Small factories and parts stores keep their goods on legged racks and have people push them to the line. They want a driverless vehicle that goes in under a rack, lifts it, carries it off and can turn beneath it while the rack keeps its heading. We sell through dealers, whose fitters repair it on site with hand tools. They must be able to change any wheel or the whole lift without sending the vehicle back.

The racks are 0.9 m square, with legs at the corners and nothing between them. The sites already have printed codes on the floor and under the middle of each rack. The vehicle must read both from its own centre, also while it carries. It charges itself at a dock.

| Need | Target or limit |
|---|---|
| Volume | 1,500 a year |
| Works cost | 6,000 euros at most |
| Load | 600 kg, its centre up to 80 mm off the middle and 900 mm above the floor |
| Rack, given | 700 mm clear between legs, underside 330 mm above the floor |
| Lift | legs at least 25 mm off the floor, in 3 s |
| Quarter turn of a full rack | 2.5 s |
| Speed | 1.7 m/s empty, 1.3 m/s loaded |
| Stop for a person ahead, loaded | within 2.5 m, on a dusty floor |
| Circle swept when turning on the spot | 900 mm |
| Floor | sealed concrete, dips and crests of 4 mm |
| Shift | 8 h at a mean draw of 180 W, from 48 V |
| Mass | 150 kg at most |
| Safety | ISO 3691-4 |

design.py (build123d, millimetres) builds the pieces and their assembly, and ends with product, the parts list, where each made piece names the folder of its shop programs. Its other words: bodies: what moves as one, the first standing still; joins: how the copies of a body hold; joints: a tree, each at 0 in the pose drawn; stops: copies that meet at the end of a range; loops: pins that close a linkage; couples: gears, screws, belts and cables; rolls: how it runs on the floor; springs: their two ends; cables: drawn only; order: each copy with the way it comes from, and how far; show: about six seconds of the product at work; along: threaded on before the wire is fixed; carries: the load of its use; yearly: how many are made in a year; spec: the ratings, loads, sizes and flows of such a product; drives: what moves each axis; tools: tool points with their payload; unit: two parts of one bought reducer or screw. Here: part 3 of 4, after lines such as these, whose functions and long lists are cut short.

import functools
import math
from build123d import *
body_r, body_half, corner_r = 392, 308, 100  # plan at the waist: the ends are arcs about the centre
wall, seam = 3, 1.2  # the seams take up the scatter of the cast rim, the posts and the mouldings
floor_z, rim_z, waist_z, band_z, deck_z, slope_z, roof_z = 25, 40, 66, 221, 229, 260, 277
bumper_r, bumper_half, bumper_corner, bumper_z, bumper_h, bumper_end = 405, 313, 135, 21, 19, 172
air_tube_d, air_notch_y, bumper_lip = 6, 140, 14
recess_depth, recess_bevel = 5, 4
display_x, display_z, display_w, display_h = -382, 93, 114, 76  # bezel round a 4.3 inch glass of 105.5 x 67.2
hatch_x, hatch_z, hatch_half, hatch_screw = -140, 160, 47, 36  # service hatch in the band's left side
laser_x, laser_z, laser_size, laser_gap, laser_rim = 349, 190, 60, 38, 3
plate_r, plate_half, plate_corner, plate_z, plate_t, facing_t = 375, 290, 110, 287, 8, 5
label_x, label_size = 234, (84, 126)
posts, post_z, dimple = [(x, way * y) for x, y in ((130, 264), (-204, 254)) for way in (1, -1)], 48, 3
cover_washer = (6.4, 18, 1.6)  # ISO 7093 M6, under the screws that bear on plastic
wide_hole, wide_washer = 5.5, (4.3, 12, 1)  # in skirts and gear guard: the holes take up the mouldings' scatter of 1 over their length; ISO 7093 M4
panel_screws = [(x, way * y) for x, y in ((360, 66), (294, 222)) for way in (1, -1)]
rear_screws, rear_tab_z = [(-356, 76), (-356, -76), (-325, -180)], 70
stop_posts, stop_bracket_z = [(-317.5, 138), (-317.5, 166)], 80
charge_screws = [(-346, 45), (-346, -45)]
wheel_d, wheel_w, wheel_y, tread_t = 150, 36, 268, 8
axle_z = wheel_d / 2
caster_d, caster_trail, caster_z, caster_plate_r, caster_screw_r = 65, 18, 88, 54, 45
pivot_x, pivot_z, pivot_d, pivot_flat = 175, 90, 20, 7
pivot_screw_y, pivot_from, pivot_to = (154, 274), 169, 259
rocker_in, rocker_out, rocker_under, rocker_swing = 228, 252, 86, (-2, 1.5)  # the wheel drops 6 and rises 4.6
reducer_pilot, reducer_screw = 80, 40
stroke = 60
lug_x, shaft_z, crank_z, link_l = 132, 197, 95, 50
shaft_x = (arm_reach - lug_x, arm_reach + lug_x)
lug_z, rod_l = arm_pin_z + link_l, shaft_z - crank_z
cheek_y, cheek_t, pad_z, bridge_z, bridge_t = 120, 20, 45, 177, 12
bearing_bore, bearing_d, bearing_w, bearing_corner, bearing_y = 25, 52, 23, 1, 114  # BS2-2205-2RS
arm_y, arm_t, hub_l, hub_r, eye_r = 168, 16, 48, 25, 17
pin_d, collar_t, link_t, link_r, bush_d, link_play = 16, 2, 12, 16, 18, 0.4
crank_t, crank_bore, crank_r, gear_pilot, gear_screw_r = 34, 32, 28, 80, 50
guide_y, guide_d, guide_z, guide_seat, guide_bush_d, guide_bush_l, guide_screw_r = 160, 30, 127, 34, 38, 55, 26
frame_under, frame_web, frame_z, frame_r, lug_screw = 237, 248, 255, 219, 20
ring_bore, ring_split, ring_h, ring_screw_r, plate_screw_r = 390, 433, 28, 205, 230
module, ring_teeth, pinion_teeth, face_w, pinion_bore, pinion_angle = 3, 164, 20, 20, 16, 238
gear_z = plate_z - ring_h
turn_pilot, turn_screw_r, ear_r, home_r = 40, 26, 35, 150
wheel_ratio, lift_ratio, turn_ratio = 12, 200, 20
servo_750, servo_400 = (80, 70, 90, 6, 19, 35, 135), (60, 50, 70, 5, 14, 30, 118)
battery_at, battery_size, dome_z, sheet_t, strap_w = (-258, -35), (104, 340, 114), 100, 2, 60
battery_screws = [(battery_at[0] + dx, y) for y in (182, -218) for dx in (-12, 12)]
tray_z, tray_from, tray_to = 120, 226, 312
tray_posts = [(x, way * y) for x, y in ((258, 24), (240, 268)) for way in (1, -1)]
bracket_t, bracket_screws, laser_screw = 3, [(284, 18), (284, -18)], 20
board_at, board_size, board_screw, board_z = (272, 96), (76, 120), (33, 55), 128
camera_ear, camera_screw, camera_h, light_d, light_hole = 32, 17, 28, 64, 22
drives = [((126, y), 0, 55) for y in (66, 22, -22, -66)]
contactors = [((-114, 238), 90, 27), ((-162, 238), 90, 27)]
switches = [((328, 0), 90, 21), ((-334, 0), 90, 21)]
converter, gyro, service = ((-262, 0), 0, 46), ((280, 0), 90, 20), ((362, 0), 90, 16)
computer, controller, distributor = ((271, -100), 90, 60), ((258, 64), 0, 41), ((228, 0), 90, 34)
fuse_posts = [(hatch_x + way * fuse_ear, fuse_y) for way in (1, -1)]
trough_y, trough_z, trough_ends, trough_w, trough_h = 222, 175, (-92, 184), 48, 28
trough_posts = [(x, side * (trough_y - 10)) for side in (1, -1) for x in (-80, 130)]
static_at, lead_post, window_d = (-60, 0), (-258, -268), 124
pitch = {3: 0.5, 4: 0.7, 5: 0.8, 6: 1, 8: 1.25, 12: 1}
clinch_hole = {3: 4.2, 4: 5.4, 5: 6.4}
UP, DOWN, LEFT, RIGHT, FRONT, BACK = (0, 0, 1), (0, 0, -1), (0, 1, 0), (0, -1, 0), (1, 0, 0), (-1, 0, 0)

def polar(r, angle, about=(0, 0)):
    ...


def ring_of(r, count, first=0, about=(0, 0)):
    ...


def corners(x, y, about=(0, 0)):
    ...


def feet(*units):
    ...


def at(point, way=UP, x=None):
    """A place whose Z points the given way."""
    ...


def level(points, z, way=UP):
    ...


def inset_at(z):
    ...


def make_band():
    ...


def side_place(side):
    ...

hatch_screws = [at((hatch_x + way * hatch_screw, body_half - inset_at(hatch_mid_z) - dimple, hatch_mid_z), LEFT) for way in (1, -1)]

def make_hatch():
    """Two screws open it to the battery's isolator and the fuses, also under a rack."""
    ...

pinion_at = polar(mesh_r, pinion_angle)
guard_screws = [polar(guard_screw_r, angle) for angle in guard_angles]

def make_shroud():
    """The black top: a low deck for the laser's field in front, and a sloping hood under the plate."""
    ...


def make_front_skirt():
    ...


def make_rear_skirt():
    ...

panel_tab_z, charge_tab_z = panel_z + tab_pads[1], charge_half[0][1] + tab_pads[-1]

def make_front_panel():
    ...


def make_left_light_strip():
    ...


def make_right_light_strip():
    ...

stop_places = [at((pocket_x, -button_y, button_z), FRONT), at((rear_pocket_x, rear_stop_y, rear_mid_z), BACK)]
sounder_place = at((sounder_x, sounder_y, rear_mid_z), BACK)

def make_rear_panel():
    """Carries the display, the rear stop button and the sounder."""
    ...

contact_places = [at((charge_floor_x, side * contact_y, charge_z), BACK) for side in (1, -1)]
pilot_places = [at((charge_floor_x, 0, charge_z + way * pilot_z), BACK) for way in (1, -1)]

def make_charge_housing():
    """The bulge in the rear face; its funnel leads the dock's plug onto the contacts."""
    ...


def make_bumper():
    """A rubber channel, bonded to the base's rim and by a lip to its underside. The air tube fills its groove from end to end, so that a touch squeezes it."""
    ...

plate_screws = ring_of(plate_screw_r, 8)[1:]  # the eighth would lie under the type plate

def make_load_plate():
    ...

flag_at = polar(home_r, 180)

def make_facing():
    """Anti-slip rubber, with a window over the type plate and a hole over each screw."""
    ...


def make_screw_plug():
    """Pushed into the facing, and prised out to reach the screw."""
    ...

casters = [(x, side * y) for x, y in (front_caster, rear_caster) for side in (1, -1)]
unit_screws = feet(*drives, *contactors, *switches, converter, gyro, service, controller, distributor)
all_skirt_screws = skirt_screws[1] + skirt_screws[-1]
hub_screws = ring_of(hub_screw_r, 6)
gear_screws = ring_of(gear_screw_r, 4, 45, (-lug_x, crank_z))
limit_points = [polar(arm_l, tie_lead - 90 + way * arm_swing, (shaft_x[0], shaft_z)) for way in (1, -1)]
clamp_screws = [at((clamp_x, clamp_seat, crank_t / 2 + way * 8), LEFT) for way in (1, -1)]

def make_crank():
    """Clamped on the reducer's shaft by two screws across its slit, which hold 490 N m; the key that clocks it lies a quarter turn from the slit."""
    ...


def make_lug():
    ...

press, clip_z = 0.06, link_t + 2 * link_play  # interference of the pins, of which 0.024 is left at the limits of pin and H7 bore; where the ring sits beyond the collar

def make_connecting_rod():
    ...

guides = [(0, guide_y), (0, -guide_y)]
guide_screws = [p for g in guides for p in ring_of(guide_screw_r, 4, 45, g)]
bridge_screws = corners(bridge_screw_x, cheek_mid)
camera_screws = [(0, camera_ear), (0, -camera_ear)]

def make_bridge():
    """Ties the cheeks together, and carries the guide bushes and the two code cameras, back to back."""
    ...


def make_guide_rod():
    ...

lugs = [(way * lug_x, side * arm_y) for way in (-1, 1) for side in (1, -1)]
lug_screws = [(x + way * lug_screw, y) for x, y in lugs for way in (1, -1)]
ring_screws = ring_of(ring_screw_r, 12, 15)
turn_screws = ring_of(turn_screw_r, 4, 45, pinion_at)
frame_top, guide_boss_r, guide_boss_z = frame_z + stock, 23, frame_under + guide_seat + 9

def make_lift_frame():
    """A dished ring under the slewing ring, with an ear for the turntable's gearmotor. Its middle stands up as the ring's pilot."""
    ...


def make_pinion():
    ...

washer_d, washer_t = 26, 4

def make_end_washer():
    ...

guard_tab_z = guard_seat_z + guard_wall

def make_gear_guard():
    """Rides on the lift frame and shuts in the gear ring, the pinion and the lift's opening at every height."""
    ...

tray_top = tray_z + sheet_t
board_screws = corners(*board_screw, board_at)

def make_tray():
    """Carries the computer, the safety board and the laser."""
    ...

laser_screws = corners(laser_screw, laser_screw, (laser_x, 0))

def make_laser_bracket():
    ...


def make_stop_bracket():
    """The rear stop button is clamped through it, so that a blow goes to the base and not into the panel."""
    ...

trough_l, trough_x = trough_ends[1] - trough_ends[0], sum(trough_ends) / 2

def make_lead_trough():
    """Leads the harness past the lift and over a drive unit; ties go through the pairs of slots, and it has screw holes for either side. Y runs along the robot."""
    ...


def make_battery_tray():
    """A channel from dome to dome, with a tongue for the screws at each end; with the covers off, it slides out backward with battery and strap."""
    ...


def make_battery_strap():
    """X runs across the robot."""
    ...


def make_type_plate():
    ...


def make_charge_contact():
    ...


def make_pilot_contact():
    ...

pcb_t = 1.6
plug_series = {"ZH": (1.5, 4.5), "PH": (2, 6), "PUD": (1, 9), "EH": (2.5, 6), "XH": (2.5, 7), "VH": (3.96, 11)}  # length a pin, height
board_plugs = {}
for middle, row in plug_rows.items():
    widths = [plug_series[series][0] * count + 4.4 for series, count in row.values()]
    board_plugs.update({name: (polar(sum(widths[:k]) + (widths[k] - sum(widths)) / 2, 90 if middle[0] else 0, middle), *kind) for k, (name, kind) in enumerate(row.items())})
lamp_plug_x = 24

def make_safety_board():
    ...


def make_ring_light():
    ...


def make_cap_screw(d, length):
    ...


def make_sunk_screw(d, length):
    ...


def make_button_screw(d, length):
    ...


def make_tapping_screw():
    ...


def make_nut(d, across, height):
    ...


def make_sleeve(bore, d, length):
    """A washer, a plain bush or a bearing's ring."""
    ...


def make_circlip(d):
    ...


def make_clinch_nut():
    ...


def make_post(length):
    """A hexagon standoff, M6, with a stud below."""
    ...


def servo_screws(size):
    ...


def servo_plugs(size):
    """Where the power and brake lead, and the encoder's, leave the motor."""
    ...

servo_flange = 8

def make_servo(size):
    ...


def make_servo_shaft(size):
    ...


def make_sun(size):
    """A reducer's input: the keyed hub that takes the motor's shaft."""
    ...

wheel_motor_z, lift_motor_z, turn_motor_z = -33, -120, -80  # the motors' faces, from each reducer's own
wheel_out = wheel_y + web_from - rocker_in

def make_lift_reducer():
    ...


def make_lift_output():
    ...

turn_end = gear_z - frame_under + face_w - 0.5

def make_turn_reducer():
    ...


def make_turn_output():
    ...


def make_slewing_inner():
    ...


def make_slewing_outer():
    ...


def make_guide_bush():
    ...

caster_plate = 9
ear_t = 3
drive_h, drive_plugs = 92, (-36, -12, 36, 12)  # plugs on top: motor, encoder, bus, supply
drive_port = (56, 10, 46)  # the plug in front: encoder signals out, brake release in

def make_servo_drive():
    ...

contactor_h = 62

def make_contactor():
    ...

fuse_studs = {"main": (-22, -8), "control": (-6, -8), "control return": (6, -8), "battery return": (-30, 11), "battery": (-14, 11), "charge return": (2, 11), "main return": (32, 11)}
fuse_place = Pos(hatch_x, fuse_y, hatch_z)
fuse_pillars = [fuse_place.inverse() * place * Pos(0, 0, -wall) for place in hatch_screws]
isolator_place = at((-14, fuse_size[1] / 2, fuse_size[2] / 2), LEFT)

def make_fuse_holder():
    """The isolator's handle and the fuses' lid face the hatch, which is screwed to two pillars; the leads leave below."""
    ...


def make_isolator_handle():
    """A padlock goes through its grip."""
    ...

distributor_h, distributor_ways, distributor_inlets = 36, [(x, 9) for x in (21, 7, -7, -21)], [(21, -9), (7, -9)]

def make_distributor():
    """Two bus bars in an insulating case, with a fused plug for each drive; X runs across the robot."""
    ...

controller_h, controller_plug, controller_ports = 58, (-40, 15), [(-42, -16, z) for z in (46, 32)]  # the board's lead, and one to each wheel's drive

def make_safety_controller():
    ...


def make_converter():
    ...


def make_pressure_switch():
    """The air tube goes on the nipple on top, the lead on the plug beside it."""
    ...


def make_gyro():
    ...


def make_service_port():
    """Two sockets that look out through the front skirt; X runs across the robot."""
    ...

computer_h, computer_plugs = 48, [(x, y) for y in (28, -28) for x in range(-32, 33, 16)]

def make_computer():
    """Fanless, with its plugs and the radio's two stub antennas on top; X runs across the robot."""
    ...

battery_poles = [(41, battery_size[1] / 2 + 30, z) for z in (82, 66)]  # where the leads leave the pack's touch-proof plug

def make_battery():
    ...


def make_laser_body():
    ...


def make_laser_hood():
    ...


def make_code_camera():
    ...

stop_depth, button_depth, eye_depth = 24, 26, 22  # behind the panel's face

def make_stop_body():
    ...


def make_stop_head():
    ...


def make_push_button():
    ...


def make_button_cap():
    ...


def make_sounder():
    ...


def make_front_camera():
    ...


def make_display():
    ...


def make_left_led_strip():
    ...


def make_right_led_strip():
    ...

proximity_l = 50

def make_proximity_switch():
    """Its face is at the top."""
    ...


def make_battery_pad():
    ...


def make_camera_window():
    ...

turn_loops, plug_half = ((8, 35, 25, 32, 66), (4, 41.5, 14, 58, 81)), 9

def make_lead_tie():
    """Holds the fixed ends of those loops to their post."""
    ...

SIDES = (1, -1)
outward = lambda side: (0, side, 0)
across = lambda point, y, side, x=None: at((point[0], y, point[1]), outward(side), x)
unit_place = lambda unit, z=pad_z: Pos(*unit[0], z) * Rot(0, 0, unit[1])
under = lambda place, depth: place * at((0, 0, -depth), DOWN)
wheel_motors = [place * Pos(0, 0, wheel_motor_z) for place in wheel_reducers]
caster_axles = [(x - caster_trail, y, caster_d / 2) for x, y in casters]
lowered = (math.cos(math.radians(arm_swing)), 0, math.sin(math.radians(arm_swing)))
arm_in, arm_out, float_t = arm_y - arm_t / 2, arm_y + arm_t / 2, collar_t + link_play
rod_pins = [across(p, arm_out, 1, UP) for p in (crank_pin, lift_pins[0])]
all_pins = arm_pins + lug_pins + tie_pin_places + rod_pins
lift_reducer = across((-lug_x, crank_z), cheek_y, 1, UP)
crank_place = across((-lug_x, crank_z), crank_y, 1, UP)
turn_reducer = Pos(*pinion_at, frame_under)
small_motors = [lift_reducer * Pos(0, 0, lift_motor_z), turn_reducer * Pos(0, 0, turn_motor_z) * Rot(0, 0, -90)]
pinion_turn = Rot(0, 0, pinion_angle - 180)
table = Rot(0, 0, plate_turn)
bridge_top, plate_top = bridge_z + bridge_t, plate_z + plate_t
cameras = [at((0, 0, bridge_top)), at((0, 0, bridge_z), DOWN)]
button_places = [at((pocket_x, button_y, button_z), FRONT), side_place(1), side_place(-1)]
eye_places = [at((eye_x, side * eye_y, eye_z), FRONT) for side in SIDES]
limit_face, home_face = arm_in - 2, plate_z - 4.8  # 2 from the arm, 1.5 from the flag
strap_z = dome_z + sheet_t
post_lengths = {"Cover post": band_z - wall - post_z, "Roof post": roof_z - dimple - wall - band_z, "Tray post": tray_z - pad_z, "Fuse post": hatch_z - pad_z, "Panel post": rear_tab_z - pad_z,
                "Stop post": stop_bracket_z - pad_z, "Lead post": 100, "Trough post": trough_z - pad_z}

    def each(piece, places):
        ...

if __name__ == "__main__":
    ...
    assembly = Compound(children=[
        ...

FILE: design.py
        rod_pins[0] * Pos(0, 0, float_t) * make_connecting_rod(),  # Connecting rod-1
        *each(make_sleeve(pin_d, bush_d, link_t), [place * Pos(0, 0, float_t) for place in all_pins]),  # Link bush
        *each(make_circlip(pin_d), [place * Pos(0, 0, collar_t + clip_z) for place in all_pins]),  # Pin ring
        *each(make_lug(), [at((x, y, lug_z), RIGHT, FRONT) if y > 0 else at((x, y, lug_z), LEFT, BACK) for x, y in lugs]),  # Lug
        lift_reducer * make_lift_reducer(),  # Lift reducer-1
        lift_reducer * Rot(0, 0, -90) * make_lift_output(),  # Lift reducer output-1
        small_motors[0] * make_sun(servo_400),  # Lift reducer input-1
        *each(make_sunk_screw(8, 35), [across(p, cheek_y + cheek_t, 1) for p in gear_screws]),  # Lift reducer screw
        *each(make_servo(servo_400), small_motors),  # Servo motor
        *each(make_servo_shaft(servo_400), small_motors),  # Servo motor shaft
        *each(make_cap_screw(5, 20), [place * p for place in small_motors for p in level(servo_screws(servo_400), -servo_flange, DOWN)]),  # Servo motor screw
        crank_place * make_crank(),  # Crank-1
        *each(make_cap_screw(8, 30), [crank_place * place for place in clamp_screws]),  # Clamp screw
        *each(make_proximity_switch(), [across(p, -limit_face, -1) for p in limit_points] + [at((*flag_at, home_face))]),  # Proximity switch
        *each(make_nut(12, 18, 6), [across(p, -cheek_y, 1) for p in limit_points] + [at((*flag_at, frame_top))]),  # Switch nut
        Pos(0, 0, bridge_z) * make_bridge(),  # Bridge-1
        *each(make_cap_screw(8, 30), level(bridge_screws, bridge_top)),  # Bridge screw
        *each(make_guide_bush(), level(guides, bridge_top)),  # Guide bush
        *each(make_cap_screw(5, 16), level(guide_screws, bridge_top + 8)),  # Guide bush screw
        *each(make_code_camera(), cameras),  # Code camera
        *each(make_button_screw(4, 8), [place * p for place in cameras for p in level(camera_screws, ear_t)]),  # Camera screw
        *each(make_ring_light(), [place * Pos(0, 0, camera_h) for place in cameras]),  # Ring light
        *each(make_cap_screw(3, 6), [place * p for place in cameras for p in level(corners(camera_screw, camera_screw), camera_h + pcb_t)] + level(board_screws, board_z + pcb_t)),  # Board screw
        Pos() * make_lift_frame(),  # Lift frame-1
        Pos(0, 0, frame_top) * make_camera_window(),  # Camera window-1
        *each(make_cap_screw(8, 20), level(lug_screws, frame_z - 9)),  # Lug screw
        *each(make_guide_rod(), level(guides, guide_z)),  # Guide rod
        *each(make_sunk_screw(8, 25), level(guides, guide_boss_z)),  # Guide rod screw
        turn_reducer * make_turn_reducer(),  # Turn reducer-1
        turn_reducer * pinion_turn * make_turn_output(),  # Turn reducer output-1
        small_motors[1] * make_sun(servo_400),  # Turn reducer input-1
        *each(make_cap_screw(5, 20), level(turn_screws, frame_z - 6)),  # Turn reducer screw
        Pos(*pinion_at, gear_z) * pinion_turn * make_pinion(),  # Pinion-1
        Pos(*pinion_at, gear_z + face_w) * make_end_washer(),  # End washer-1
        Pos(*pinion_at, gear_z + face_w + washer_t) * make_sunk_screw(5, 16),  # Pinion screw-1
        Pos() * make_gear_guard(),  # Gear guard-1
        *each(make_sleeve(*wide_washer), level(guard_screws, guard_tab_z)),  # Guard washer
        *each(make_button_screw(4, 12), level(guard_screws, guard_tab_z + wide_washer[2])),  # Guard screw
        Pos(0, 0, frame_z) * make_slewing_inner(),  # Slewing inner ring-1
        Pos(0, 0, gear_z) * table * make_slewing_outer(),  # Slewing gear ring-1
        *each(make_cap_screw(8, 35), level(ring_screws, frame_z + ring_h - 9)),  # Ring screw
        Pos(0, 0, plate_z) * table * make_load_plate(),  # Load plate-1
        table * at((*flag_at, plate_z), DOWN) * make_button_screw(6, 8),  # Home flag-1
        *each(make_sunk_screw(8, 20), [table * p for p in level(plate_screws, plate_top)]),  # Plate screw
        Pos(0, 0, plate_top) * table * make_facing(),  # Facing-1
        *each(make_screw_plug(), [table * p for p in level(plate_screws, plate_top)]),  # Screw plug
        table * Pos(label_x, 0, plate_top) * make_type_plate(),  # Type plate-1
        *each(make_servo_drive(), map(unit_place, drives)),  # Servo drive
        *each(make_contactor(), map(unit_place, contactors)),  # Contactor
        *each(make_pressure_switch(), map(unit_place, switches)),  # Pressure switch
        unit_place(converter) * make_converter(),  # Converter-1
        *each(make_post(post_lengths["Fuse post"]), level(fuse_posts, pad_z)),  # Fuse post
        fuse_place * make_fuse_holder(),  # Fuse holder-1
        fuse_place * isolator_place * make_isolator_handle(),  # Isolator handle-1
        *each(make_button_screw(6, 12), level(fuse_posts, hatch_z + ear_t)),  # Fuse screw
        unit_place(gyro) * make_gyro(),  # Gyro-1
        unit_place(service) * make_service_port(),  # Service port-1
        unit_place(controller) * make_safety_controller(),  # Safety controller-1
        unit_place(distributor) * make_distributor(),  # Distributor-1
        *each(make_button_screw(4, 12), level(unit_screws, pad_z + ear_t)),  # Unit screw
        Pos(*battery_at, dome_z) * make_battery_tray(),  # Battery tray-1
        Pos(*battery_at, strap_z) * make_battery(),  # Battery-1
        *each(make_battery_pad(), [Pos(battery_at[0], battery_at[1] + side * (battery_size[1] / 2 - 25), strap_z + battery_size[2]) for side in SIDES]),  # Battery pad
        Pos(*battery_at, strap_z) * Rot(0, 0, 90) * make_battery_strap(),  # Battery strap-1
        *each(make_button_screw(6, 14), level(battery_screws, strap_z + sheet_t)),  # Battery screw
        *each(make_post(post_lengths["Tray post"]), level(tray_posts, pad_z)),  # Tray post
        Pos() * make_tray(),  # Tray-1
        *each(make_button_screw(6, 12), level(tray_posts, tray_top)),  # Tray screw
        *each(make_clinch_nut(), level(feet(computer) + bracket_screws, tray_z, DOWN)),  # Clinch nut
        *each(make_sleeve(3, clinch_hole[3], board_z - tray_z), level(board_screws, tray_z)),  # Board standoff
        Pos(*board_at, board_z) * make_safety_board(),  # Safety board-1
        unit_place(computer, tray_top) * make_computer(),  # Computer-1
        *each(make_button_screw(4, 8), level(feet(computer), tray_top + ear_t)),  # Computer screw
        Pos() * make_laser_bracket(),  # Laser bracket-1
        *each(make_button_screw(4, 10), level(bracket_screws, tray_top + bracket_t) + level(laser_screws, laser_z - bracket_t, DOWN)),  # Bracket screw
        Pos(laser_x, 0, laser_z) * make_laser_body(),  # Laser scanner-1
        Pos(laser_x, 0, laser_z) * make_laser_hood(),  # Laser hood-1
        *each(make_bumper(), [Pos(), Rot(0, 0, 180)]),  # Bumper
        Pos() * make_front_skirt(),  # Front skirt-1
        Pos() * make_rear_skirt(),  # Rear skirt-1
        *each(make_sleeve(*wide_washer), level(all_skirt_screws, rim_z + wall)),  # Skirt washer
        *each(make_button_screw(4, 10), level(all_skirt_screws, rim_z + wall + wide_washer[2])),  # Skirt screw
        *each(make_post(post_lengths["Panel post"]), level(rear_screws, pad_z)),  # Panel post
        *each(make_post(post_lengths["Stop post"]), level(stop_posts, pad_z)),  # Stop post
        Pos() * make_stop_bracket(),  # Stop bracket-1
        *each(make_button_screw(6, 12), level(stop_posts, stop_bracket_z + bracket_t)),  # Stop screw
        Pos(*lead_post, pad_z) * make_post(post_lengths["Lead post"]),  # Lead post-1
        Pos(0, 0, pad_z + post_lengths["Lead post"] - 9) * make_lead_tie(),  # Lead tie-1
        *each(make_post(post_lengths["Trough post"]), level(trough_posts, pad_z)),  # Trough post
        *each(make_lead_trough(), [Pos(trough_x, side * trough_y, trough_z) * Rot(0, 0, 90 * side) for side in SIDES]),  # Lead trough
        *each(make_button_screw(6, 12), level(trough_posts, trough_z + sheet_t)),  # Trough screw
        Pos() * make_rear_panel(),  # Rear panel-1
        *each(make_sleeve(*cover_washer), level(rear_screws, rear_tab_z + wall) + level(posts, roof_z - dimple)),  # Cover washer
        *each(make_button_screw(6, 12), level(rear_screws, rear_tab_z + wall + cover_washer[2])),  # Rear panel screw
        at((display_x, 0, display_z), BACK) * make_display(),  # Display-1
        sounder_place * make_sounder(),  # Sounder-1
        *each(make_stop_body(), stop_places),  # Stop button
        *each(make_stop_head(), stop_places),  # Stop head
        *each(make_nut(22, 26, 5), [under(stop_places[0], wall), under(stop_places[1], wall + bracket_t), under(sounder_place, wall)]),  # Panel nut
        *each(make_post(post_lengths["Cover post"]), level(posts, post_z)),  # Cover post
        Pos() * make_band(),  # Band-1
        Pos() * make_hatch(),  # Hatch-1
        *each(make_button_screw(4, 10), hatch_screws),  # Hatch screw
        Pos() * make_front_panel(),  # Front panel-1
        Pos() * make_charge_housing(),  # Charge housing-1
        *each(make_tapping_screw(), level(panel_screws, panel_tab_z + wall) + level(charge_screws, charge_tab_z + wall)),  # Panel screw
        button_places[0] * make_push_button(),  # Power button-1
        button_places[0] * make_button_cap(),  # Power cap-1
        *each(make_push_button(), button_places[1:]),  # Push button
        *each(make_button_cap(), button_places[1:]),  # Button cap
        *each(make_nut(19, 22, 3), [under(place, wall) for place in button_places]),  # Button nut
        *each(make_front_camera(), eye_places),  # Front camera
        *each(make_nut(12, 18, 6), [under(place, wall) for place in eye_places]),  # Camera nut
        Pos() * make_left_light_strip(),  # Left light strip-1
        Pos() * make_right_light_strip(),  # Right light strip-1
        Pos() * make_left_led_strip(),  # Left LED tape-1
        Pos() * make_right_led_strip(),  # Right LED tape-1
        *each(make_charge_contact(), contact_places),  # Charge contact
        *each(make_nut(8, 13, 6.8), [under(place, wall + 6.8 * k) for k in (0, 1) for place in contact_places]),  # Contact nut
        *each(make_pilot_contact(), pilot_places),  # Pilot contact
        *each(make_nut(4, 7, 3.2), [under(place, wall + 3.2 * k) for k in (0, 1) for place in pilot_places]),  # Pilot nut
        *each(make_post(post_lengths["Roof post"]), level(posts, band_z)),  # Roof post
        Pos() * make_shroud(),  # Shroud-1
        *each(make_button_screw(6, 12), level(posts, roof_z - dimple + cover_washer[2])),  # Roof screw
    ])


# ---------------------------------------------------------------- product
def n(name, *numbers):
    """Copies of a piece: the given ones, each number or (first, last)."""
    return [f"{name}-{k}" for item in numbers or (1,) for k in (range(item[0], item[1] + 1) if isinstance(item, tuple) else (item,))]


def nth(name, k, count):
    """The kth set of so many copies, counted from 0."""
    return n(name, (k * count + 1, (k + 1) * count))


def thread(place, d, depth, male=False, step=None):
    return {"male": male, "d": d, "pitch": step or pitch[d], "from": list(place.position), "to": list((place * Pos(0, 0, -depth)).position)}


def taps(places, d, depth, step=None):
    return [thread(place, d, depth, False, step) for place in places]


def made(name, material, finish, **more):
    return {name: {"folder": name.lower().replace(" ", "_"), "material": material, "finish": finish, **more}}


def bought(name, what, finish=None, grams=None, **more):
    return {name: {"bought": what, **({"finish": finish} if finish else {}), **({"grams": grams} if grams else {}), **more}}


def unit(what, *parts):
    """A bought unit in several parts, each (name, finish, grams, threads)."""
    return {k: v for name, finish, grams, *threads in parts for k, v in bought(name, what, finish, grams, **({"threads": threads[0]} if threads else {})).items()}


motor_taps = lambda size, z: taps(level(servo_screws(size), z, DOWN), size[3], 14)
barrel_thread = lambda d, depth: [thread(Pos(), d, depth, True, 1)]
black, cast, plated, rubber = "#1e1f22 plastic", "aluminium", "zinc steel", "black rubber"
# The computer's screws are short, since the right rocker's nose rises under one of them.
# Cap screws are of class 12.9. All screws in metal come with a threadlocking patch, which is not drawn
standard = {"ISO10642 M8x20": ("Plate screw",), "ISO10642 M5x16": ("Pinion screw",), "ISO10642 M8x25": ("Guide rod screw",), "ISO10642 M8x35": ("Lift reducer screw",), "ISO2338 6x20": ("Dowel",), "TAPPING 3.5x13": ("Panel screw",),
            "ISO4762 M8x20": ("Lug screw", "Caster screw"), "ISO4762 M8x25": ("Cheek screw",), "ISO4762 M8x30": ("Pivot screw", "Bridge screw", "Clamp screw"), "ISO4762 M8x35": ("Reducer screw", "Ring screw", "Cross screw"),
            "ISO4762 M6x20": ("Wheel motor screw", "Hub screw"), "ISO4762 M8x45": ("Pin screw",), "ISO4762 M8x90": ("Limit screw",), "ISO4762 M5x20": ("Servo motor screw", "Turn reducer screw"), "ISO4762 M5x16": ("Guide bush screw",),
            "ISO4762 M3x6": ("Board screw",), "ISO7380 M4x8": ("Strap screw", "Camera screw", "Computer screw"), "ISO7380 M4x10": ("Bracket screw", "Skirt screw", "Hatch screw"), "ISO7380 M4x12": ("Guard screw", "Unit screw"),
            "ISO7380 M6x8": ("Home flag",), "ISO7380 M6x14": ("Battery screw",), "ISO7380 M6x12": ("Fuse screw", "Tray screw", "Rear panel screw", "Roof screw", "Stop screw", "Trough screw"), "ISO4035 M12x1": ("Switch nut", "Camera nut"),
            "ISO4032 M8": ("Contact nut",), "ISO4032 M4": ("Pilot nut",), "CLINCH M4": ("Clinch nut",), "STANDOFF M3x8": ("Board standoff",)}
pieces = {
    **made("Base", "aluminium A356", "#26272a paint"), **made("Left rocker", "aluminium A356", cast), **made("Right rocker", "aluminium A356", cast),
    **made("Left cheek", "aluminium A356", cast), **made("Right cheek", "aluminium A356", cast), **made("Lift frame", "aluminium A356", "#26272a paint"),
    **made("Pivot pin", "alloy steel 42CrMo4", "blackened steel"), **made("Wheel hub", "steel C45", "blackened steel"), **made("Tyre", "TPU", "#232325 rubber"), **made("Wheel cover", "ABS", black),
    **made("Lift shaft", "alloy steel 42CrMo4", "blackened steel"), **made("Spacer", "free-cutting steel 11SMnPb30", "blackened steel"), **made("Lift arm", "alloy steel 42CrMo4", plated), **made("Crank", "alloy steel 42CrMo4", plated),
    **made("Lug", "steel C45", plated), **made("Link pin", "alloy steel 42CrMo4", "steel"), **made("Drive pin", "alloy steel 42CrMo4", "steel"),
    **made("Drive stud", "alloy steel 42CrMo4", "steel"), **made("Rocker spring", "spring steel", "blackened steel"), **made("Lead trough", "galvanised steel DX51D", plated),
    **made("Link", "structural steel S355", plated), **made("Tie rod", "structural steel S355", plated), **made("Connecting rod", "structural steel S355", plated),
    **made("Cross member", "aluminium 6061-T6", "aluminium"), **made("Stop bracket", "galvanised steel DX51D", plated),
    **made("Bridge", "aluminium 6061-T6", "black anodised aluminium"), **made("Guide rod", "hardened shaft steel", "steel"), **made("Pinion", "case-hardening steel 16MnCr5", "steel"),
    **made("End washer", "free-cutting steel 11SMnPb30", "blackened steel"), **made("Gear guard", "PC-ABS", black),
    **made("Load plate", "aluminium 6061-T6", "#26272a paint"), **made("Facing", "rubber NBR", "#3a3b3d rubber"), **made("Screw plug", "rubber NBR", "#3a3b3d rubber"), **made("Type plate", "aluminium 5052-H32", "aluminium"),
    **made("Tray", "galvanised steel DX51D", plated), **made("Laser bracket", "galvanised steel DX51D", plated), **made("Battery tray", "galvanised steel DX51D", plated), **made("Battery strap", "galvanised steel DX51D", plated),
    **made("Safety board", "FR4", "green"), **made("Ring light", "FR4", "white"), **made("Charge contact", "copper", "silver"), **made("Pilot contact", "copper", "silver"),
    **made("Band", "PC-ABS", "#ee5a24 plastic"), **made("Hatch", "PC-ABS", "#ee5a24 plastic"), **made("Shroud", "PC-ABS", black), **made("Front skirt", "PC-ABS", black), **made("Rear skirt", "PC-ABS", black),
    **made("Front panel", "PC-ABS", black), **made("Rear panel", "PC-ABS", black), **made("Charge housing", "PC-ABS V0", black),
    **made("Left light strip", "PC", "#34363a plastic"), **made("Right light strip", "PC", "#34363a plastic"), **made("Bumper", "rubber EPDM", "#2c2d2f rubber"),
    **{name: {"bought": what} for what, names in standard.items() for name in names},
    **unit("sealed spherical roller bearing BS2-2205-2RS, 25 x 52 x 23, 44 kN static", ("Bearing outer", "steel", 220), ("Bearing inner", "steel", 85)),
    # The castors' wheels have steel cores and bearings under their treads
    **unit("twin-wheel swivel castor 65 mm, polyurethane, 300 kg rolling, 450 kg standing", ("Caster plate", plated, 480), ("Caster fork", plated, 600), ("Caster wheels", rubber, 420)),
    **unit("servo motor 48 V 750 W, 2.39 Nm, 3000 rpm, with spring brake and sine-cosine safety encoder", ("Wheel motor", "black paint", 2400), ("Wheel motor shaft", "steel", 750)),
    **unit("servo motor 48 V 400 W, 1.27 Nm, 3000 rpm, with spring brake and 2500 line encoder", ("Servo motor", "black paint", 1350), ("Servo motor shaft", "steel", 340)),
    **unit(f"planetary wheel reducer {wheel_ratio}:1, 100 Nm, flange output on tapered roller bearings, lip seal",
           ("Wheel reducer", "steel", 2100, taps(level(corners(reducer_screw, reducer_screw), 0), 8, 14) + motor_taps(servo_750, wheel_motor_z)),
           ("Wheel reducer output", "steel", 1000, taps(level(hub_screws, wheel_out), 6, 14)), ("Wheel reducer input", "steel", 120)),
    **unit(f"planetary reducer {lift_ratio}:1, size 115, 290 Nm, shaft 32 on tapered roller bearings",
           ("Lift reducer", "steel", 6400, taps(level(ring_of(gear_screw_r, 4, 45), 0), 8, 18) + motor_taps(servo_400, lift_motor_z)), ("Lift reducer output", "steel", 1300), ("Lift reducer input", "steel", 70)),
    **unit(f"planetary reducer {turn_ratio}:1, size 62, 40 Nm", ("Turn reducer", "steel", 1150, taps(level(ring_of(turn_screw_r, 4, 45), 0), 5, 12) + motor_taps(servo_400, turn_motor_z)),
           ("Turn reducer output", "steel", 230, taps([Pos(0, 0, turn_end)], 5, 14)), ("Turn reducer input", "steel", 70)),
    **unit(f"four-point ball slewing bearing, sealed, outside gear module {module} x {ring_teeth} teeth", ("Slewing inner ring", "blackened steel", 5700),
           ("Slewing gear ring", "blackened steel", 8900, taps(level(plate_screws, ring_h), 8, 18))),
    **bought("Guide bush", "flanged plain guide bush 30 x 38 x 55, bronze with graphite plugs, 20 kN", "bronze", 265, material="phosphor bronze"), **bought("Link bush", "PTFE-lined plain bearing bush 16 x 18 x 12", "bronze", 5, material="phosphor bronze"),
    **bought("Pivot bush", "PTFE-lined flanged plain bearing bush 20 x 23 x 20", "bronze", 19, material="phosphor bronze"),
    **bought("Cover washer", "large washer ISO 7093 M6", plated, 3), **bought("Skirt washer", "large washer ISO 7093 M4", plated, 1), **bought("Guard washer", "large washer ISO 7093 M4", plated, 1),
    **bought("Key", "parallel key DIN 6885 A 8 x 7 x 45", "steel", 19),
    **{k: v for name, d in (("Pin ring", pin_d), ("Pivot ring", pivot_d), ("Shaft ring", bearing_bore)) for k, v in bought(name, f"circlip DIN 471 {d}", "blackened steel", material="spring steel").items()},
    **bought("Buffer", "polyurethane rubber stop buffer 30 x 30 with M6 stud, 92 Shore A, 6 kN", rubber, 36, material="TPU", threads=[thread(Pos(), 6, 9, True)]),
    **bought("Tail buffer", "hollow polyurethane rubber buffer 30 x 30, bore 12.5, 92 Shore A, 5 kN", rubber, 21, material="TPU"),
    **bought("Limit sleeve", "steel spacer sleeve 8.4 x 13 x 70", plated, 42), **bought("Limit washer", "hardened washer DIN 6340 M8", "blackened steel", 11),
    **bought("Battery pad", "self-adhesive foam pad 50 x 40 x 3", "black foam", 1, material="foam"), **bought("Lead tie", "cable tie 4.8 mm", black, 1, material="PA6"),
    **bought("Camera window", f"anti-reflective toughened glass disc {window_d} x 3", "clear", 90, material="glass"),
    **bought("Static strap", "anti-static drag strap, conductive rubber", rubber, 3, material="rubber"),
    **{k: v for name, length in post_lengths.items() for k, v in bought(name, f"hexagon standoff M6 x {length}, male and female, steel", plated, round(0.68 * length), threads=[thread(Pos(), 6, 9, True), thread(Pos(0, 0, length), 6, 12)]).items()},
    **bought("Battery", "lithium battery pack 48 V 30 Ah with protection board (BMS), thermistor, RS-485 and touch-proof 120 A plug", "#2f4f7f paint", 10500),
    **bought("Servo drive", "servo drive 48 V, 25 A, 70 A peak, 24 V logic supply, CANopen, safe torque off, quick stop, soft start, safe brake output, port for encoder signals and brake release, home input", "black paint", 480),
    **bought("Contactor", "sealed DC contactor 48 V 100 A, coil 24 V 3 W, with mirror contact", black, 220),
    **unit("battery isolator switch 58 V 125 A, lockable, with return bar and holder for MIDI fuses 80 A and 10 A", ("Fuse holder", black, 300, taps(fuse_pillars, 4, 10)), ("Isolator handle", "#d2203c plastic", 8)),
    **bought("Distributor", "two-pole distribution block 58 V 125 A, four ways with 30 A fuses", "dark grey plastic", 120),
    **bought("Safety controller", "safety controller 24 V 3 W, PL e: two-channel inputs with test pulses, two safe encoder inputs for speed and direction, monitored reset, feedback loop, delayed safe outputs", "#f2c626 plastic", 230),
    **bought("Converter", "DC-DC converter 48 V to 24 V, 150 W, two fused and diode-coupled inputs, remote on", "aluminium", 230), **bought("Gyro", "inertial sensor unit 24 V 1 W, CAN", black, 35),
    **bought("Pressure switch", "air-wave pressure switch 24 V, two break contacts", black, 25), **bought("Service port", "panel socket pair, USB and teach cable", "dark grey plastic", 45),
    **bought("Computer", "fanless navigation computer 24 V 20 W with Wi-Fi radio and two antennas", "dark grey paint", 520),
    **bought("Code camera", "code-reading camera 24 V 3 W with lens and lamp output", "black paint", 90, threads=taps(level(corners(camera_screw, camera_screw), camera_h), 3, 8)),
    **unit("safety laser scanner 24 V 4 W, 270 degrees, 3 m protective and 8 m warning range, four field sets on two input pairs, two protective-field outputs", ("Laser scanner", black, 170, taps(level(corners(laser_screw, laser_screw), 0, DOWN), 4, 8)), ("Laser hood", "#0c0c0e plastic", 50)),
    **bought("Proximity switch", "inductive proximity switch M12, flush, 4 mm range, 24 V", "nickel", 25, threads=barrel_thread(12, proximity_l)),
    **unit("emergency stop switch 22 mm, two break contacts, 24 V", ("Stop button", "#f2b826 plastic", 22, barrel_thread(22, 14)), ("Stop head", "#d2203c plastic", 10)),
    **unit("latching push button switch 19 mm, 48 V", ("Power button", "stainless steel", 20, barrel_thread(19, 14)), ("Power cap", black, 2)),
    **unit("push button switch 19 mm, two make contacts, 24 V", ("Push button", "stainless steel", 20, barrel_thread(19, 14)), ("Button cap", black, 2)),
    **bought("Panel nut", "panel nut M22 x 1", black, 2, threads=taps([Pos(0, 0, 5)], 22, 5, 1)), **bought("Button nut", "panel nut M19 x 1", "nickel", 3, threads=taps([Pos(0, 0, 3)], 19, 3, 1)),
    **bought("Sounder", "panel sounder 22 mm, 24 V 1 W", black, 18, threads=barrel_thread(22, 14)), **bought("Front camera", "barrel camera M12, USB, 5 V 1 W", "#101012 plastic", 12, threads=barrel_thread(12, eye_depth)),
    **bought("Display", "touch display module 4.3 inch, 24 V 3 W", "#14181e plastic", 120),
    **bought("Left LED tape", "two-colour LED tape 24 V 1.5 W", "white plastic", 5), **bought("Right LED tape", "two-colour LED tape 24 V 1.5 W", "white plastic", 5),
}

# Bushes and rings are numbered as all_pins is: 4 arm pins, 4 lug pins, 4 tie pins, crank pin, drive pin. The first is the drive stud, the last two are the drive pins.
pin = lambda k: n("Drive stud") if k == 0 else n("Link pin", k) if k < 12 else n("Drive pin", k - 11)
bush, ring = (lambda k: n("Link bush", k + 1)), (lambda k: n("Pin ring", k + 1))
HANDS = ("left", "right")
CASTERS = ("front left", "front right", "rear left", "rear right")
CORNERS = ("rear left", "rear right", "front left", "front right")
rockers = ("Left rocker-1", "Right rocker-1")

# Bushes and dowels are sold oversize for their H7 bores, and are drawn as they sit
bodies, joints, loops, joins = {"base": ["Base-1"]}, [], [], []


def body(name, on, point, axis, copies, kind="hinge", **more):
    bodies[name] = copies
    joints.append({"name": name, "type": kind, "on": on, "moves": name, "at": list(point), "axis": list(axis), **more})


def join(kind, first, others):
    joins.extend([first[0], other, kind] for other in others)


for k, hand in enumerate(HANDS):
    side, one = SIDES[k], k + 1
    body(f"{hand} rocker", "base", (pivot_x, side * (pivot_from + pivot_to) / 2, pivot_z), LEFT,
         [rockers[k]] + nth("Pivot bush", k, 2) + n("Caster plate", one) + nth("Caster screw", k, 4) + n("Wheel reducer", one) + nth("Reducer screw", k, 4) + n("Wheel motor", one) + nth("Wheel motor screw", k, 4),
         range=list(rocker_swing), holds_by="load")
    body(f"{hand} wheel", f"{hand} rocker", (0, side * (wheel_y + wheel_w / 2), axle_z), LEFT, n("Wheel reducer output", one) + n("Wheel hub", one) + n("Tyre", one) + nth("Hub screw", k, 6) + n("Wheel cover", one))
    body(f"{hand} motor", f"{hand} rocker", wheel_motors[k].position, LEFT, n("Wheel motor shaft", one) + n("Wheel reducer input", one))
    join("press", [rockers[k]], nth("Pivot bush", k, 2))
    join("press", n("Limit sleeve", one), n("Tail buffer", one))
    join("snap", n("Pivot pin", one), nth("Pivot ring", k, 2))
    join("overmould", n("Tyre", one), n("Wheel hub", one))
    join("snap", n("Wheel cover", one), n("Wheel hub", one))
for k, name in enumerate(CASTERS):
    body(f"{name} swivel", f"{HANDS[k]} rocker" if k < 2 else "base", (*casters[k], caster_z - caster_plate), UP, n("Caster fork", k + 1))
    body(f"{name} caster", f"{name} swivel", caster_axles[k], LEFT, n("Caster wheels", k + 1))

place_of = lambda k: list(all_pins[k].position + Vector(0, math.copysign(1, all_pins[k].z_axis.direction.Y) * (float_t + link_t / 2), 0))

body("lift crank", "base", crank_place.position, LEFT, n("Lift reducer output") + n("Crank") + n("Clamp screw", 1, 2) + n("Pin screw", 1) + pin(12) + ring(12), range=[0, 180])
body("lift motor", "base", small_motors[0].position, LEFT, n("Servo motor shaft", 1) + n("Lift reducer input"))
body("connecting rod", "lift crank", place_of(12), LEFT, n("Connecting rod") + bush(12) + bush(13))
for k, end in enumerate(("rear", "front")):
    held = [c for j in (2 * k, 2 * k + 1) for c in pin(j) + pin(8 + j) + ring(j) + ring(8 + j)] + (pin(13) + n("Pin screw", 2) + ring(13)) * (k == 0)
    body(f"{end} shaft", "base", (shaft_x[k], 0, shaft_z), LEFT, n("Lift shaft", k + 1) + [c for name in ("Bearing inner", "Spacer", "Lift arm", "Shaft ring") for c in nth(name, k, 2)] + nth("Key", k, 4) + held)
for k, hand in enumerate(HANDS):
    body(f"{hand} tie rod", "rear shaft", place_of(8 + k), LEFT, n("Tie rod", k + 1) + bush(8 + k) + bush(10 + k))
    loops.append({"between": [f"{hand} tie rod", "front shaft"], "at": place_of(10 + k), "axis": LEFT})
    join("press", n("Tie rod", k + 1), bush(8 + k) + bush(10 + k))
body("lift", "base", (0, 0, frame_z), UP,
     n("Lift frame") + n("Camera window") + n("Lug", (1, 4)) + n("Link pin", (4, 7)) + n("Pin ring", (5, 8)) + n("Lug screw", (1, 8)) + n("Guide rod", 1, 2) + n("Guide rod screw", 1, 2) + n("Turn reducer") + n("Turn reducer screw", (1, 4))
     + n("Servo motor", 2) + nth("Servo motor screw", 1, 4) + n("Gear guard") + n("Guard washer", (1, len(guard_screws))) + n("Guard screw", (1, len(guard_screws))) + n("Slewing inner ring") + n("Ring screw", (1, 12)) + n("Proximity switch", 3) + n("Switch nut", 3), "slide", range=[0, stroke])
loops.insert(0, {"between": ["connecting rod", "rear shaft"], "at": place_of(13), "axis": LEFT})
for k, name in enumerate(CORNERS):
    body(f"{name} link", f"{name.split()[0]} shaft", place_of(k), LEFT, n("Link", k + 1) + bush(k) + bush(4 + k))
    loops.append({"between": [f"{name} link", "lift"], "at": place_of(4 + k), "axis": LEFT})
    join("press", n("Link", k + 1), bush(k) + bush(4 + k))
    join("press", n("Lift arm", k + 1), pin(k) * (k > 0) + pin(8 + k))
    join("press", n("Lug", k + 1), pin(4 + k))
    join("press", n("Lift shaft", k // 2 + 1), n("Bearing inner", k + 1))
    join("snap", n("Lift shaft", k // 2 + 1), n("Shaft ring", k + 1))
for k in range(14):
    join("snap", pin(k), ring(k))
body("turntable", "lift", (0, 0, plate_z), UP, n("Slewing gear ring") + n("Load plate") + n("Home flag") + n("Plate screw", (1, 7)) + n("Facing") + n("Screw plug", (1, 7)) + n("Type plate"))
body("pinion", "lift", (*pinion_at, gear_z), UP, n("Turn reducer output") + n("Pinion") + n("End washer") + n("Pinion screw"))
body("turn motor", "lift", small_motors[1].position, UP, n("Servo motor shaft", 2) + n("Turn reducer input"))
join("press", n("Connecting rod"), bush(12) + bush(13))
join("press", n("Left cheek"), n("Bearing outer", 1, 3))
join("clamp", n("Crank"), n("Lift reducer output"))
join("press", n("Base"), n("Dowel", 1, 2))
join("press", n("Tray"), n("Clinch nut", (1, 4)) + n("Board standoff", (1, 4)))
join("glue", n("Load plate"), n("Facing") + n("Type plate"))
join("press", n("Facing"), n("Screw plug", (1, 7)))
join("glue", n("Lift frame"), n("Camera window"))
join("glue", n("Battery"), n("Battery pad", 1, 2))
join("tie", n("Lead tie"), n("Lead post"))
join("glue", n("Base"), n("Bumper", 1, 2))
join("glue", n("Front panel"), n("Left light strip") + n("Right light strip") + n("Left LED tape") + n("Right LED tape"))
join("glue", n("Rear panel"), n("Display"))


def put(copies, way=UP, travel=40, **more):
    return {"put": copies, "from": list(way), "travel": travel, **more}


def group(name, steps, way=UP, travel=40):
    """What is built on the bench, and then put on."""
    return [{"group": name, "steps": steps}, put([f"@{name}"], way, travel)]


def first(copies):
    return {"put": copies}


def caster_steps(k):
    return [put(n("Caster plate", k + 1) + n("Caster fork", k + 1) + n("Caster wheels", k + 1), DOWN, 100), put(nth("Caster screw", k, 4), DOWN, 100)]


def rocker_steps(k):
    one, out, inward = k + 1, outward(SIDES[k]), outward(-SIDES[k])
    return [first([rockers[k]]), put(n("Pivot bush", 2 * k + 1), inward, 25), put(n("Pivot bush", 2 * k + 2), out, 25), put(n("Pivot pin", one), out, 130),
            put(n("Pivot ring", 2 * k + 1), inward, 26), put(n("Pivot ring", 2 * k + 2), out, 26), *caster_steps(k),
            put(n("Wheel reducer", one) + n("Wheel reducer output", one) + n("Wheel reducer input", one), inward, 70), put(nth("Reducer screw", k, 4), out),
            put(n("Wheel motor", one) + n("Wheel motor shaft", one), inward, 45), put(nth("Wheel motor screw", k, 4), inward, 130),
            *group(f"{HANDS[k]} wheel", [first(n("Wheel hub", one)), {"put": n("Tyre", one), "in_place": "poured"}], out), put(nth("Hub screw", k, 6), out), put(n("Wheel cover", one), out, 20)]


def arm_steps(k):
    """An arm with its pins."""
    out, inward = outward(SIDES[k % 2]), outward(-SIDES[k % 2])
    return [first(n("Lift arm", k + 1)), put(pin(8 + k), out, 20), put(pin(k), inward, 20), *[put(pin(13), out, 20), put(n("Pin screw", 2), out, 50)] * (k == 0)]


def lug_steps(k):
    """A lug goes into its slot under the frame, and its link is hung on it."""
    out, inward, one = outward(SIDES[k % 2]), outward(-SIDES[k % 2]), k + 1
    return [*group(f"{CORNERS[k]} lug", [first(n("Lug", one)), put(pin(4 + k), inward, 20)], DOWN), put(nth("Lug screw", k, 2)),
            *group(f"{CORNERS[k]} link", [first(n("Link", one)), put(bush(k) + bush(4 + k), out, 15)], inward, 20), put(ring(4 + k), inward, 6)]


def camera_steps(k):
    way = (UP, DOWN)[k]
    return [put(n("Code camera", k + 1), way), put(nth("Camera screw", k, 2), way), put(n("Ring light", k + 1), way), put(nth("Board screw", k, 4), way)]


frame_steps = [
    first(n("Lift frame")), *[step for k in range(4) for step in lug_steps(k)],
    put(n("Guide rod", 1, 2), DOWN, 40), put(n("Guide rod screw", 1, 2)), put(n("Proximity switch", 3), UP, 60), put(n("Switch nut", 3)), put(n("Camera window"))]
# Lift and turntable are one module, which goes in and comes out by the eight cheek screws.
lift_steps = [
    first(n("Left cheek")), put(n("Bearing outer", 1, 3) + n("Bearing inner", 1, 3), RIGHT, 20),
    put(n("Lift reducer") + n("Lift reducer output") + n("Lift reducer input"), RIGHT, 70), put(n("Lift reducer screw", (1, 4)), LEFT),
    put(n("Servo motor", 1) + n("Servo motor shaft", 1), RIGHT), put(nth("Servo motor screw", 0, 4), RIGHT, 120), put(n("Cross member"), RIGHT), put(n("Cross screw", 1, 2), LEFT), put(n("Lift shaft", 1, 2), RIGHT, 80),
    put(n("Bearing outer", 2, 4) + n("Bearing inner", 2, 4), RIGHT, 80),
    *group("right cheek", [first(n("Right cheek")), put(n("Proximity switch", 1, 2), RIGHT, 60), put(n("Switch nut", 1, 2), LEFT, 20)], RIGHT, 90),
    put(n("Cross screw", 3, 4), RIGHT),
    *group("bridge", [first(n("Bridge")), put(n("Guide bush", 1, 2)), put(n("Guide bush screw", (1, 8))), *camera_steps(0), *camera_steps(1)], UP, 110), put(n("Bridge screw", (1, 4))),
    *group("crank", [first(n("Crank")), put(pin(12), LEFT, 20), put(n("Pin screw", 1), LEFT, 50)], LEFT), {"put": n("Clamp screw", 1, 2), "path": [[48, 0, 0], [0, 60, 0]]},
    put(n("Spacer", 1, 3), LEFT, 60), put(n("Spacer", 2, 4), RIGHT, 60), put(n("Key", 1, 3, 5, 7), lowered, 10), put(n("Key", 2, 4, 6, 8), -Vector(lowered), 10),
    # The frame comes down its guides with the links hanging from it; each arm's pin then enters its link as the arm goes onto its shaft.
    *group("lift frame", frame_steps, UP, 200),
    *[step for k in range(4) for step in (*group(f"{CORNERS[k]} arm", arm_steps(k), outward(SIDES[k % 2]), hub_l + 8), {"put": ring(k), "path": [[0, -3.5 * SIDES[k % 2], 0], [0, 0, -20]]})],
    put(n("Shaft ring", 1, 3), LEFT, 8), put(n("Shaft ring", 2, 4), RIGHT, 8),
    *[step for k in range(2) for step in group(f"{HANDS[k]} tie rod", [first(n("Tie rod", k + 1)), put(bush(8 + k) + bush(10 + k), outward(SIDES[k]), 15)], outward(SIDES[k]), 20)],
    *group("connecting rod", [first(n("Connecting rod")), put(bush(12) + bush(13), LEFT, 15)], LEFT, 20), put(ring(8) + ring(10) + ring(12) + ring(13), LEFT, 6), put(ring(9) + ring(11), RIGHT, 6),
    put(n("Turn reducer") + n("Turn reducer output") + n("Turn reducer input"), DOWN, 50), put(n("Turn reducer screw", (1, 4))),
    put(n("Servo motor", 2) + n("Servo motor shaft", 2), DOWN), put(nth("Servo motor screw", 1, 4), DOWN, 120), put(n("Pinion")), put(n("End washer")), put(n("Pinion screw")),
    put(n("Gear guard"), UP, 70), put(n("Guard washer", (1, len(guard_screws)))), put(n("Guard screw", (1, len(guard_screws)))), put(n("Slewing inner ring") + n("Slewing gear ring")), put(n("Ring screw", (1, 12)))]
battery_steps = [first(n("Battery tray")), put(n("Battery")), put(n("Battery pad", 1, 2)), put(n("Battery strap"), UP, 140)]
tray_steps = [
    first(n("Tray")), put(n("Clinch nut", (1, 4)) + n("Board standoff", (1, 4)), DOWN, 12), put(n("Safety board")), put(nth("Board screw", 2, 4)), put(n("Computer")), put(n("Computer screw", 1, 2))]
band_steps = [
    first(n("Band")),
    *[step for k in (1, 2) for step in (put(n("Push button", k) + n("Button cap", k), side_place(SIDES[k - 1]).z_axis.direction), put(n("Button nut", k + 1), -side_place(SIDES[k - 1]).z_axis.direction))],
    *group("front panel", [first(n("Front panel")), put(n("Stop button", 1) + n("Stop head", 1), FRONT, 70), put(n("Power button") + n("Power cap"), FRONT, 70), put(n("Front camera", 1, 2), FRONT),
                           put(n("Panel nut", 1) + n("Button nut", 1) + n("Camera nut", 1, 2), BACK), put(n("Left light strip") + n("Right light strip"), FRONT, 20), put(n("Left LED tape") + n("Right LED tape"), BACK, 20)], UP, 130),
    *group("charge housing", [first(n("Charge housing")), put(n("Charge contact", 1, 2) + n("Pilot contact", 1, 2), BACK), put(n("Contact nut", 1, 2) + n("Pilot nut", 1, 2), FRONT),
                              put(n("Contact nut", 3, 4) + n("Pilot nut", 3, 4), FRONT)], UP, 50),
    put(n("Panel screw", (1, 6)), UP, 20)]
order = [
    first(n("Base")), *caster_steps(2), *caster_steps(3), put(n("Static strap"), DOWN), put(n("Strap screw"), DOWN), put(n("Buffer", 1, 2) + n("Limit sleeve", 1, 2) + n("Dowel", 1, 2)), put(n("Tail buffer", 1, 2), UP, 80),
    put(n("Rocker spring", 1, 2)), put(n("Bumper", 1), FRONT, 120), put(n("Bumper", 2), BACK, 120), put(n("Front skirt") + n("Rear skirt"), UP, 80), put(n("Skirt washer", (1, 12))), put(n("Skirt screw", (1, 12))),
    *group("left rocker", rocker_steps(0), UP, 120), *group("right rocker", rocker_steps(1), UP, 120), put(n("Pivot screw", (1, 4))), put(n("Limit washer", 1, 2)), put(n("Limit screw", 1, 2), UP, 100),
    put(n("Servo drive", (1, 4)) + n("Contactor", 1, 2) + n("Pressure switch", 1, 2) + n("Converter") + n("Gyro") + n("Service port") + n("Safety controller") + n("Distributor"), UP, 100), put(n("Unit screw", (1, len(unit_screws))), UP, 100),
    put(n("Fuse post", 1, 2) + n("Tray post", (1, 4)) + n("Panel post", (1, 3)) + n("Stop post", 1, 2) + n("Lead post") + n("Cover post", (1, 4))),
    put(n("Trough post", (1, 4)), UP, 140), put(n("Lead trough", 1, 2)), put(n("Trough screw", (1, 4))), put(n("Fuse holder") + n("Isolator handle")), put(n("Fuse screw", 1, 2)),
    *group("lift", lift_steps, UP, 200), put(n("Cheek screw", (1, 8)), DOWN), {"put": n("Lead tie"), "in_place": "tied"},
    *group("battery", battery_steps, BACK, 210), put(n("Battery screw", (1, 4))),
    *group("tray", tray_steps, FRONT, 190), put(n("Tray screw", (1, 4))),
    put(n("Stop bracket")), put(n("Stop screw", 1, 2)),
    *group("rear panel", [first(n("Rear panel")), put(n("Sounder") + n("Display"), BACK), put(n("Panel nut", 3), FRONT)], BACK, 90), put(n("Cover washer", (1, 3))), put(n("Rear panel screw", (1, 3))),
    put(n("Stop button", 2) + n("Stop head", 2), BACK, 70), put(n("Panel nut", 2), FRONT, 19),
    *group("band", band_steps, UP, 230), put(n("Roof post", (1, 4))),
    *group("laser", [first(n("Laser bracket")), put(n("Laser scanner") + n("Laser hood")), put(n("Bracket screw", (3, 6)), DOWN, 20)], UP, 120), put(n("Bracket screw", 1, 2)),
    put(n("Shroud"), UP, 70), put(n("Cover washer", (4, 7))), put(n("Roof screw", (1, 4))), put(n("Hatch"), LEFT, 20), put(n("Hatch screw", 1, 2), LEFT, 20),
    *group("plate", [first(n("Load plate")), put(n("Home flag"), DOWN), put(n("Facing") + n("Type plate"))]), put(n("Plate screw", (1, 7))), put(n("Screw plug", (1, 7)))]

# ---------------------------------------------------------------- cables
def terminal(place, way=None, body="base"):
    """Where a lead leaves a part, and which way: a place and its Z, or a point and a direction."""
    return [[body, list(place.position), list(place.z_axis.direction)] if way is None else [body, list(place), list(way)]]


def cable(d, finish, start, end, lead, *bends):
    """Runs straight out of its start for lead, through round bends of three diameters, and straight into its end for the last of bends."""
    (body, a, out), (last, b, back) = start[-1], end[0]
    points = [Vector(a), Vector(a) + Vector(out) * lead, *map(Vector, bends[:-1]), Vector(b) + Vector(back) * bends[-1], Vector(b)]
    through = list(start)
    for before, here, after in zip(points, points[1:], points[2:]):
        u, v = (here - before).normalized(), (after - here).normalized()
        reach = (3 * d + 0.5) * math.tan(math.radians(u.get_angle(v)) / 2)
        for on, point, way in ((body, here - u * reach, u), (last, here + v * reach, v)):
            if (point - Vector(through[-1][1])).length > 1.5 and (point - points[-1]).length > 1.5:
                through.append([on, list(point), list(way)])
        body = last
    return {"d": d, "finish": finish, "through": [[on, [round(v, 1) for v in point], [round(v, 3) for v in way]] for on, point, way in through + [[last, b, -Vector(back)]]]}


def service_loop(start, d, leg, span):
    """For a lead that rides on the lift: a free U whose fixed end stands at half the stroke, a span aside. leg is the way to the U."""
    (body, point, out), bend, way = start[0], 3 * d + 0.5, UP if leg[2] > 0 else DOWN
    knee = [[body, list(Vector(point) + Vector(leg[0], leg[1], bend)), UP]] * (out[2] == 0)
    mouth = Vector(point) + Vector(leg)
    return start + knee + [[body, list(mouth), way], ["base", list(mouth + Vector(*span, stroke / 2)), list(-Vector(way))]]


# The bundle that runs low past the turntable's motor and rises into the right trough: height and place in the trough of each lead.
lanes = ((67, -227), (72, -222), (77, -217), (83, -212.5), (90, -209), (98, -204.5))


def lane(k):
    low, y = lanes[k]
    return (-160, -176, low), (-108, -176, low), (-108, y, low), (-108, y, trough_z + 8)


def rear_lane(k):
    """From under the battery, between the right dome and the right cheek."""
    return (-242, -104, lanes[k][0]), *lane(k)


def air_tube(way):
    """Along a bumper's groove: its side, round the corner, across the end, and back the same way."""
    centres = bumper_r - bumper_corner
    turn = math.degrees(math.asin((bumper_half - bumper_corner) / centres))
    half = [(polar(air_r, turn * k / 6), turn * k / 6) for k in range(7)] + [(polar(air_r - centres, a, polar(centres, turn)), a) for a in (turn + (90 - turn) * k / 4 for k in range(1, 5))]
    half += [((bumper_end + 2, half[-1][0][1]), 90)]
    points = [((x, -y), -a) for (x, y), a in half[:0:-1]] + half
    return {"d": air_tube_d, "finish": "clear", "through": [["base", [way * x, way * y, air_z], [*polar(way, a + 90), 0]] for (x, y), a in points]}


def on(place, point, way=UP, body="base"):
    return terminal(place * at(point, way), None, body)


red, dark, orange, green, grey, blue, yellow = (f"{colour} rubber" for colour in ("red", "black", "orange", "green", "grey", "blue", "yellow"))
plus, minus = [terminal(Vector(*battery_at, strap_z) + p, LEFT) for p in battery_poles]
fuse_stud = lambda name: on(fuse_place, (*fuse_studs[name], -6), DOWN)
stud = lambda k, way, shift=0: on(unit_place(contactors[k]), (10 * way, shift, contactor_h))  # contactor 0 is the main one, 1 the charger's
coil = lambda k: on(unit_place(contactors[k]), (0, 12, contactor_h - 4))
converter_pole = lambda y: on(unit_place(converter), (38, y, 27), FRONT)
drive_plug = lambda k, plug, x=0, y=0: on(unit_place(drives[k]), (drive_plugs[plug] + x, y, drive_h))
motor_plug = lambda place, size, k, body="base": on(place, servo_plugs(size)[k], FRONT, body)
board_plug = lambda name, y=0: terminal((board_at[0] + board_plugs[name][0][0], board_at[1] + board_plugs[name][0][1] + y, board_z + pcb_t + plug_series[board_plugs[name][1]][1]), UP)
outlet = lambda point: on(unit_place(distributor), (*point, distributor_h))
laser_plug = lambda y: terminal((laser_x - laser_size / 2 - 8, y, laser_z + 15), BACK)
computer_plug = lambda k: on(unit_place(computer, tray_top), (*computer_plugs[k], computer_h))
behind = lambda place, depth: terminal(under(place, depth))
tape_end = lambda side: terminal((math.sqrt((body_r - inset_at(202) - recess_depth - wall - 2) ** 2 - 118 ** 2), side * 118, 202), BACK)
limit_end = lambda k: terminal((limit_points[k][0], proximity_l - limit_face, limit_points[k][1]), LEFT)
switch_port = lambda k, x: on(unit_place(switches[k]), (x, 0, 26))
air_r, air_z = body_r - inset_at(rim_z) + air_tube_d / 2 + 0.5, bumper_z + (bumper_h + 1) / 2
air_tee = lambda way: terminal((way * math.sqrt((air_r - air_tube_d / 2) ** 2 - air_notch_y ** 2), way * air_notch_y, air_z), (-way, 0, 0))
turn_leads = [service_loop(on(small_motors[1], (aside, -plug_half, servo_plugs(servo_400)[k][2]), RIGHT, "lift"), d, (-out, 0, rise), (-span, 0)) for k, (d, aside, out, rise, span) in enumerate(turn_loops)]
home_plug = on(small_motors[1], (turn_loops[0][1] - 2, -plug_half, servo_plugs(servo_400)[1][2]), RIGHT, "lift")
safe_ports = [(on(unit_place(drives[k + 1]), drive_port, FRONT), on(unit_place(controller), port, BACK)) for k, port in enumerate(controller_ports)]

# 48 V: battery, 30 Ah, its plug, the isolator and an 80 A fuse; 10 mm2 silicone leads go through the main contactor to the distributor, and through the charge contactor to the dock's contacts (30 A).
#   From the distributor each drive (25 A, 70 A peak) has its own 30 A fuse and 2 x 4 mm2 lead.
# 24 V: converter, 6 A, on its own 10 A fuse ahead of the contactors, and switched on by the power button. One lead feeds the drives' logic, encoders and brakes (2.2 A), so that
#   they keep their counts through a stop. The other feeds the safety board (3 A fuse), and from there the safety controller, the computer, the laser, coils, switches, lights and sounder.
#   The converter's second input hangs on the charge contacts behind a diode: the dock, or a hand charger in the same funnel, starts a robot whose pack has cut off.
#   The computer's leads carry data to the laser, and supply and data to the four cameras, the display, the gyro and the service port; each code camera feeds its ring light.
# Drives, from left to right: lift, left wheel, right wheel, turntable. Each has an orange lead for its motor's windings and brake (wheels, 18 A: 4 x 2.5 + 2 x 0.5 mm2;
#   lift and turntable, 10 A: 4 x 1 + 2 x 0.5 mm2), and a green one for the encoder.
# Speed: each wheel's drive hands its sine-cosine encoder on to the safety controller by a yellow lead, and the lift's two limit switches tell it whether a load may be up. It stops the robot
#   above 1.5 m/s unless the lift is down, above 2 m/s, and above 0.3 m/s backward. By the same speeds it chooses the laser's field set, over two pairs of opposed lines:
#   0.2 m and as wide as the body up to 0.3 m/s, so that it creeps between a rack's legs and up to a wall; 0.8 m up to 0.8 m/s; 2.1 m above; and a ring for turning on the spot.
#   Each covers 0.1 s of response, 0.1 m of margin and a stop at 0.6 m/s2, which the tyres give on a dusty floor with the load 225 aft.
# Stop: it takes RUN away at once, and the drives brake at 1 m/s2 loaded or 2 m/s2 empty. After 1.6 s the controller takes both torque releases away; the brakes fall in at standstill.
#   A stop by the laser's field ends by itself, 2 s after the field is clear. Both stop buttons and both bumpers' pressure switches lie in two channels with their own test pulses; their stop,
#   and one for too much speed, also opens the main contactor, and stays until its mirror contact has closed and the left button is pressed and let go.
# The right button only asks, on two channels, for the wheels' brakes to be freed, so that the robot can be pushed. The controller grants it at standstill with the torque off, by the yellow leads,
#   and so to the two wheels alone; it takes it back above 0.5 m/s, at a stop button or bumper, and after 30 s. The brakes of lift and turntable open only while their drives hold torque.
# The pilot contacts are inputs of the safety board; the home switch goes by spare cores of the encoder lead to the turntable's drive.
# What runs from the rear to the front lies in the two troughs, power on the left. Only the lift's own leads pass between the cheeks, tied to the cross member, and they unplug with it.
# Leads end in keyed plugs, or in ring lugs under boots, and are tied to the troughs, posts and trays; the air tubes' ends are plugged. Plugs, lugs and all but one tie are not drawn
cables = [
    *[cable(5, blue, drive_plug(k, 2, 0, -3.4), drive_plug(k + 1, 2, 0, 3.4), 20, 20) for k in range(3)],  # bus, torque release and 24 V, from drive to drive
    *[cable(9, dark, outlet(way), drive_plug(k, 3), 89, 33) for k, way in enumerate(distributor_ways)],  # 48 V to each drive
    *[cable(2.5, dark, on(place, (31, 5, 11), FRONT), on(place, (lamp_plug_x + 6, 0, camera_h + pcb_t + 2.5), FRONT), 11, 12) for place in cameras],  # ring lights
    air_tube(1), air_tube(-1),
    {"d": 6, "finish": red, "through": on(unit_place(contactors[1]), (10, -5, contactor_h - 4), RIGHT) + on(unit_place(contactors[0]), (10, 5, contactor_h - 4), RIGHT)},  # contactor to contactor
    cable(3, dark, terminal((*flag_at, home_face - proximity_l), DOWN, "lift"), home_plug, 12, (-192.3, 0, 220.2), (-192.3, -130, 220.2), (-192.3, -155, 205), (-192.3, -205, 205), (-186, -258, 205), (-186, -258, 53), 16),  # turntable's home switch, dipping to stay under the roof when raised
    cable(6, red, plus, fuse_stud("battery"), 124, (-217, 289, 118), 36),  # battery to isolator
    cable(6, dark, minus, fuse_stud("battery return"), 114, (-217, 279, 128), 26),  # its return
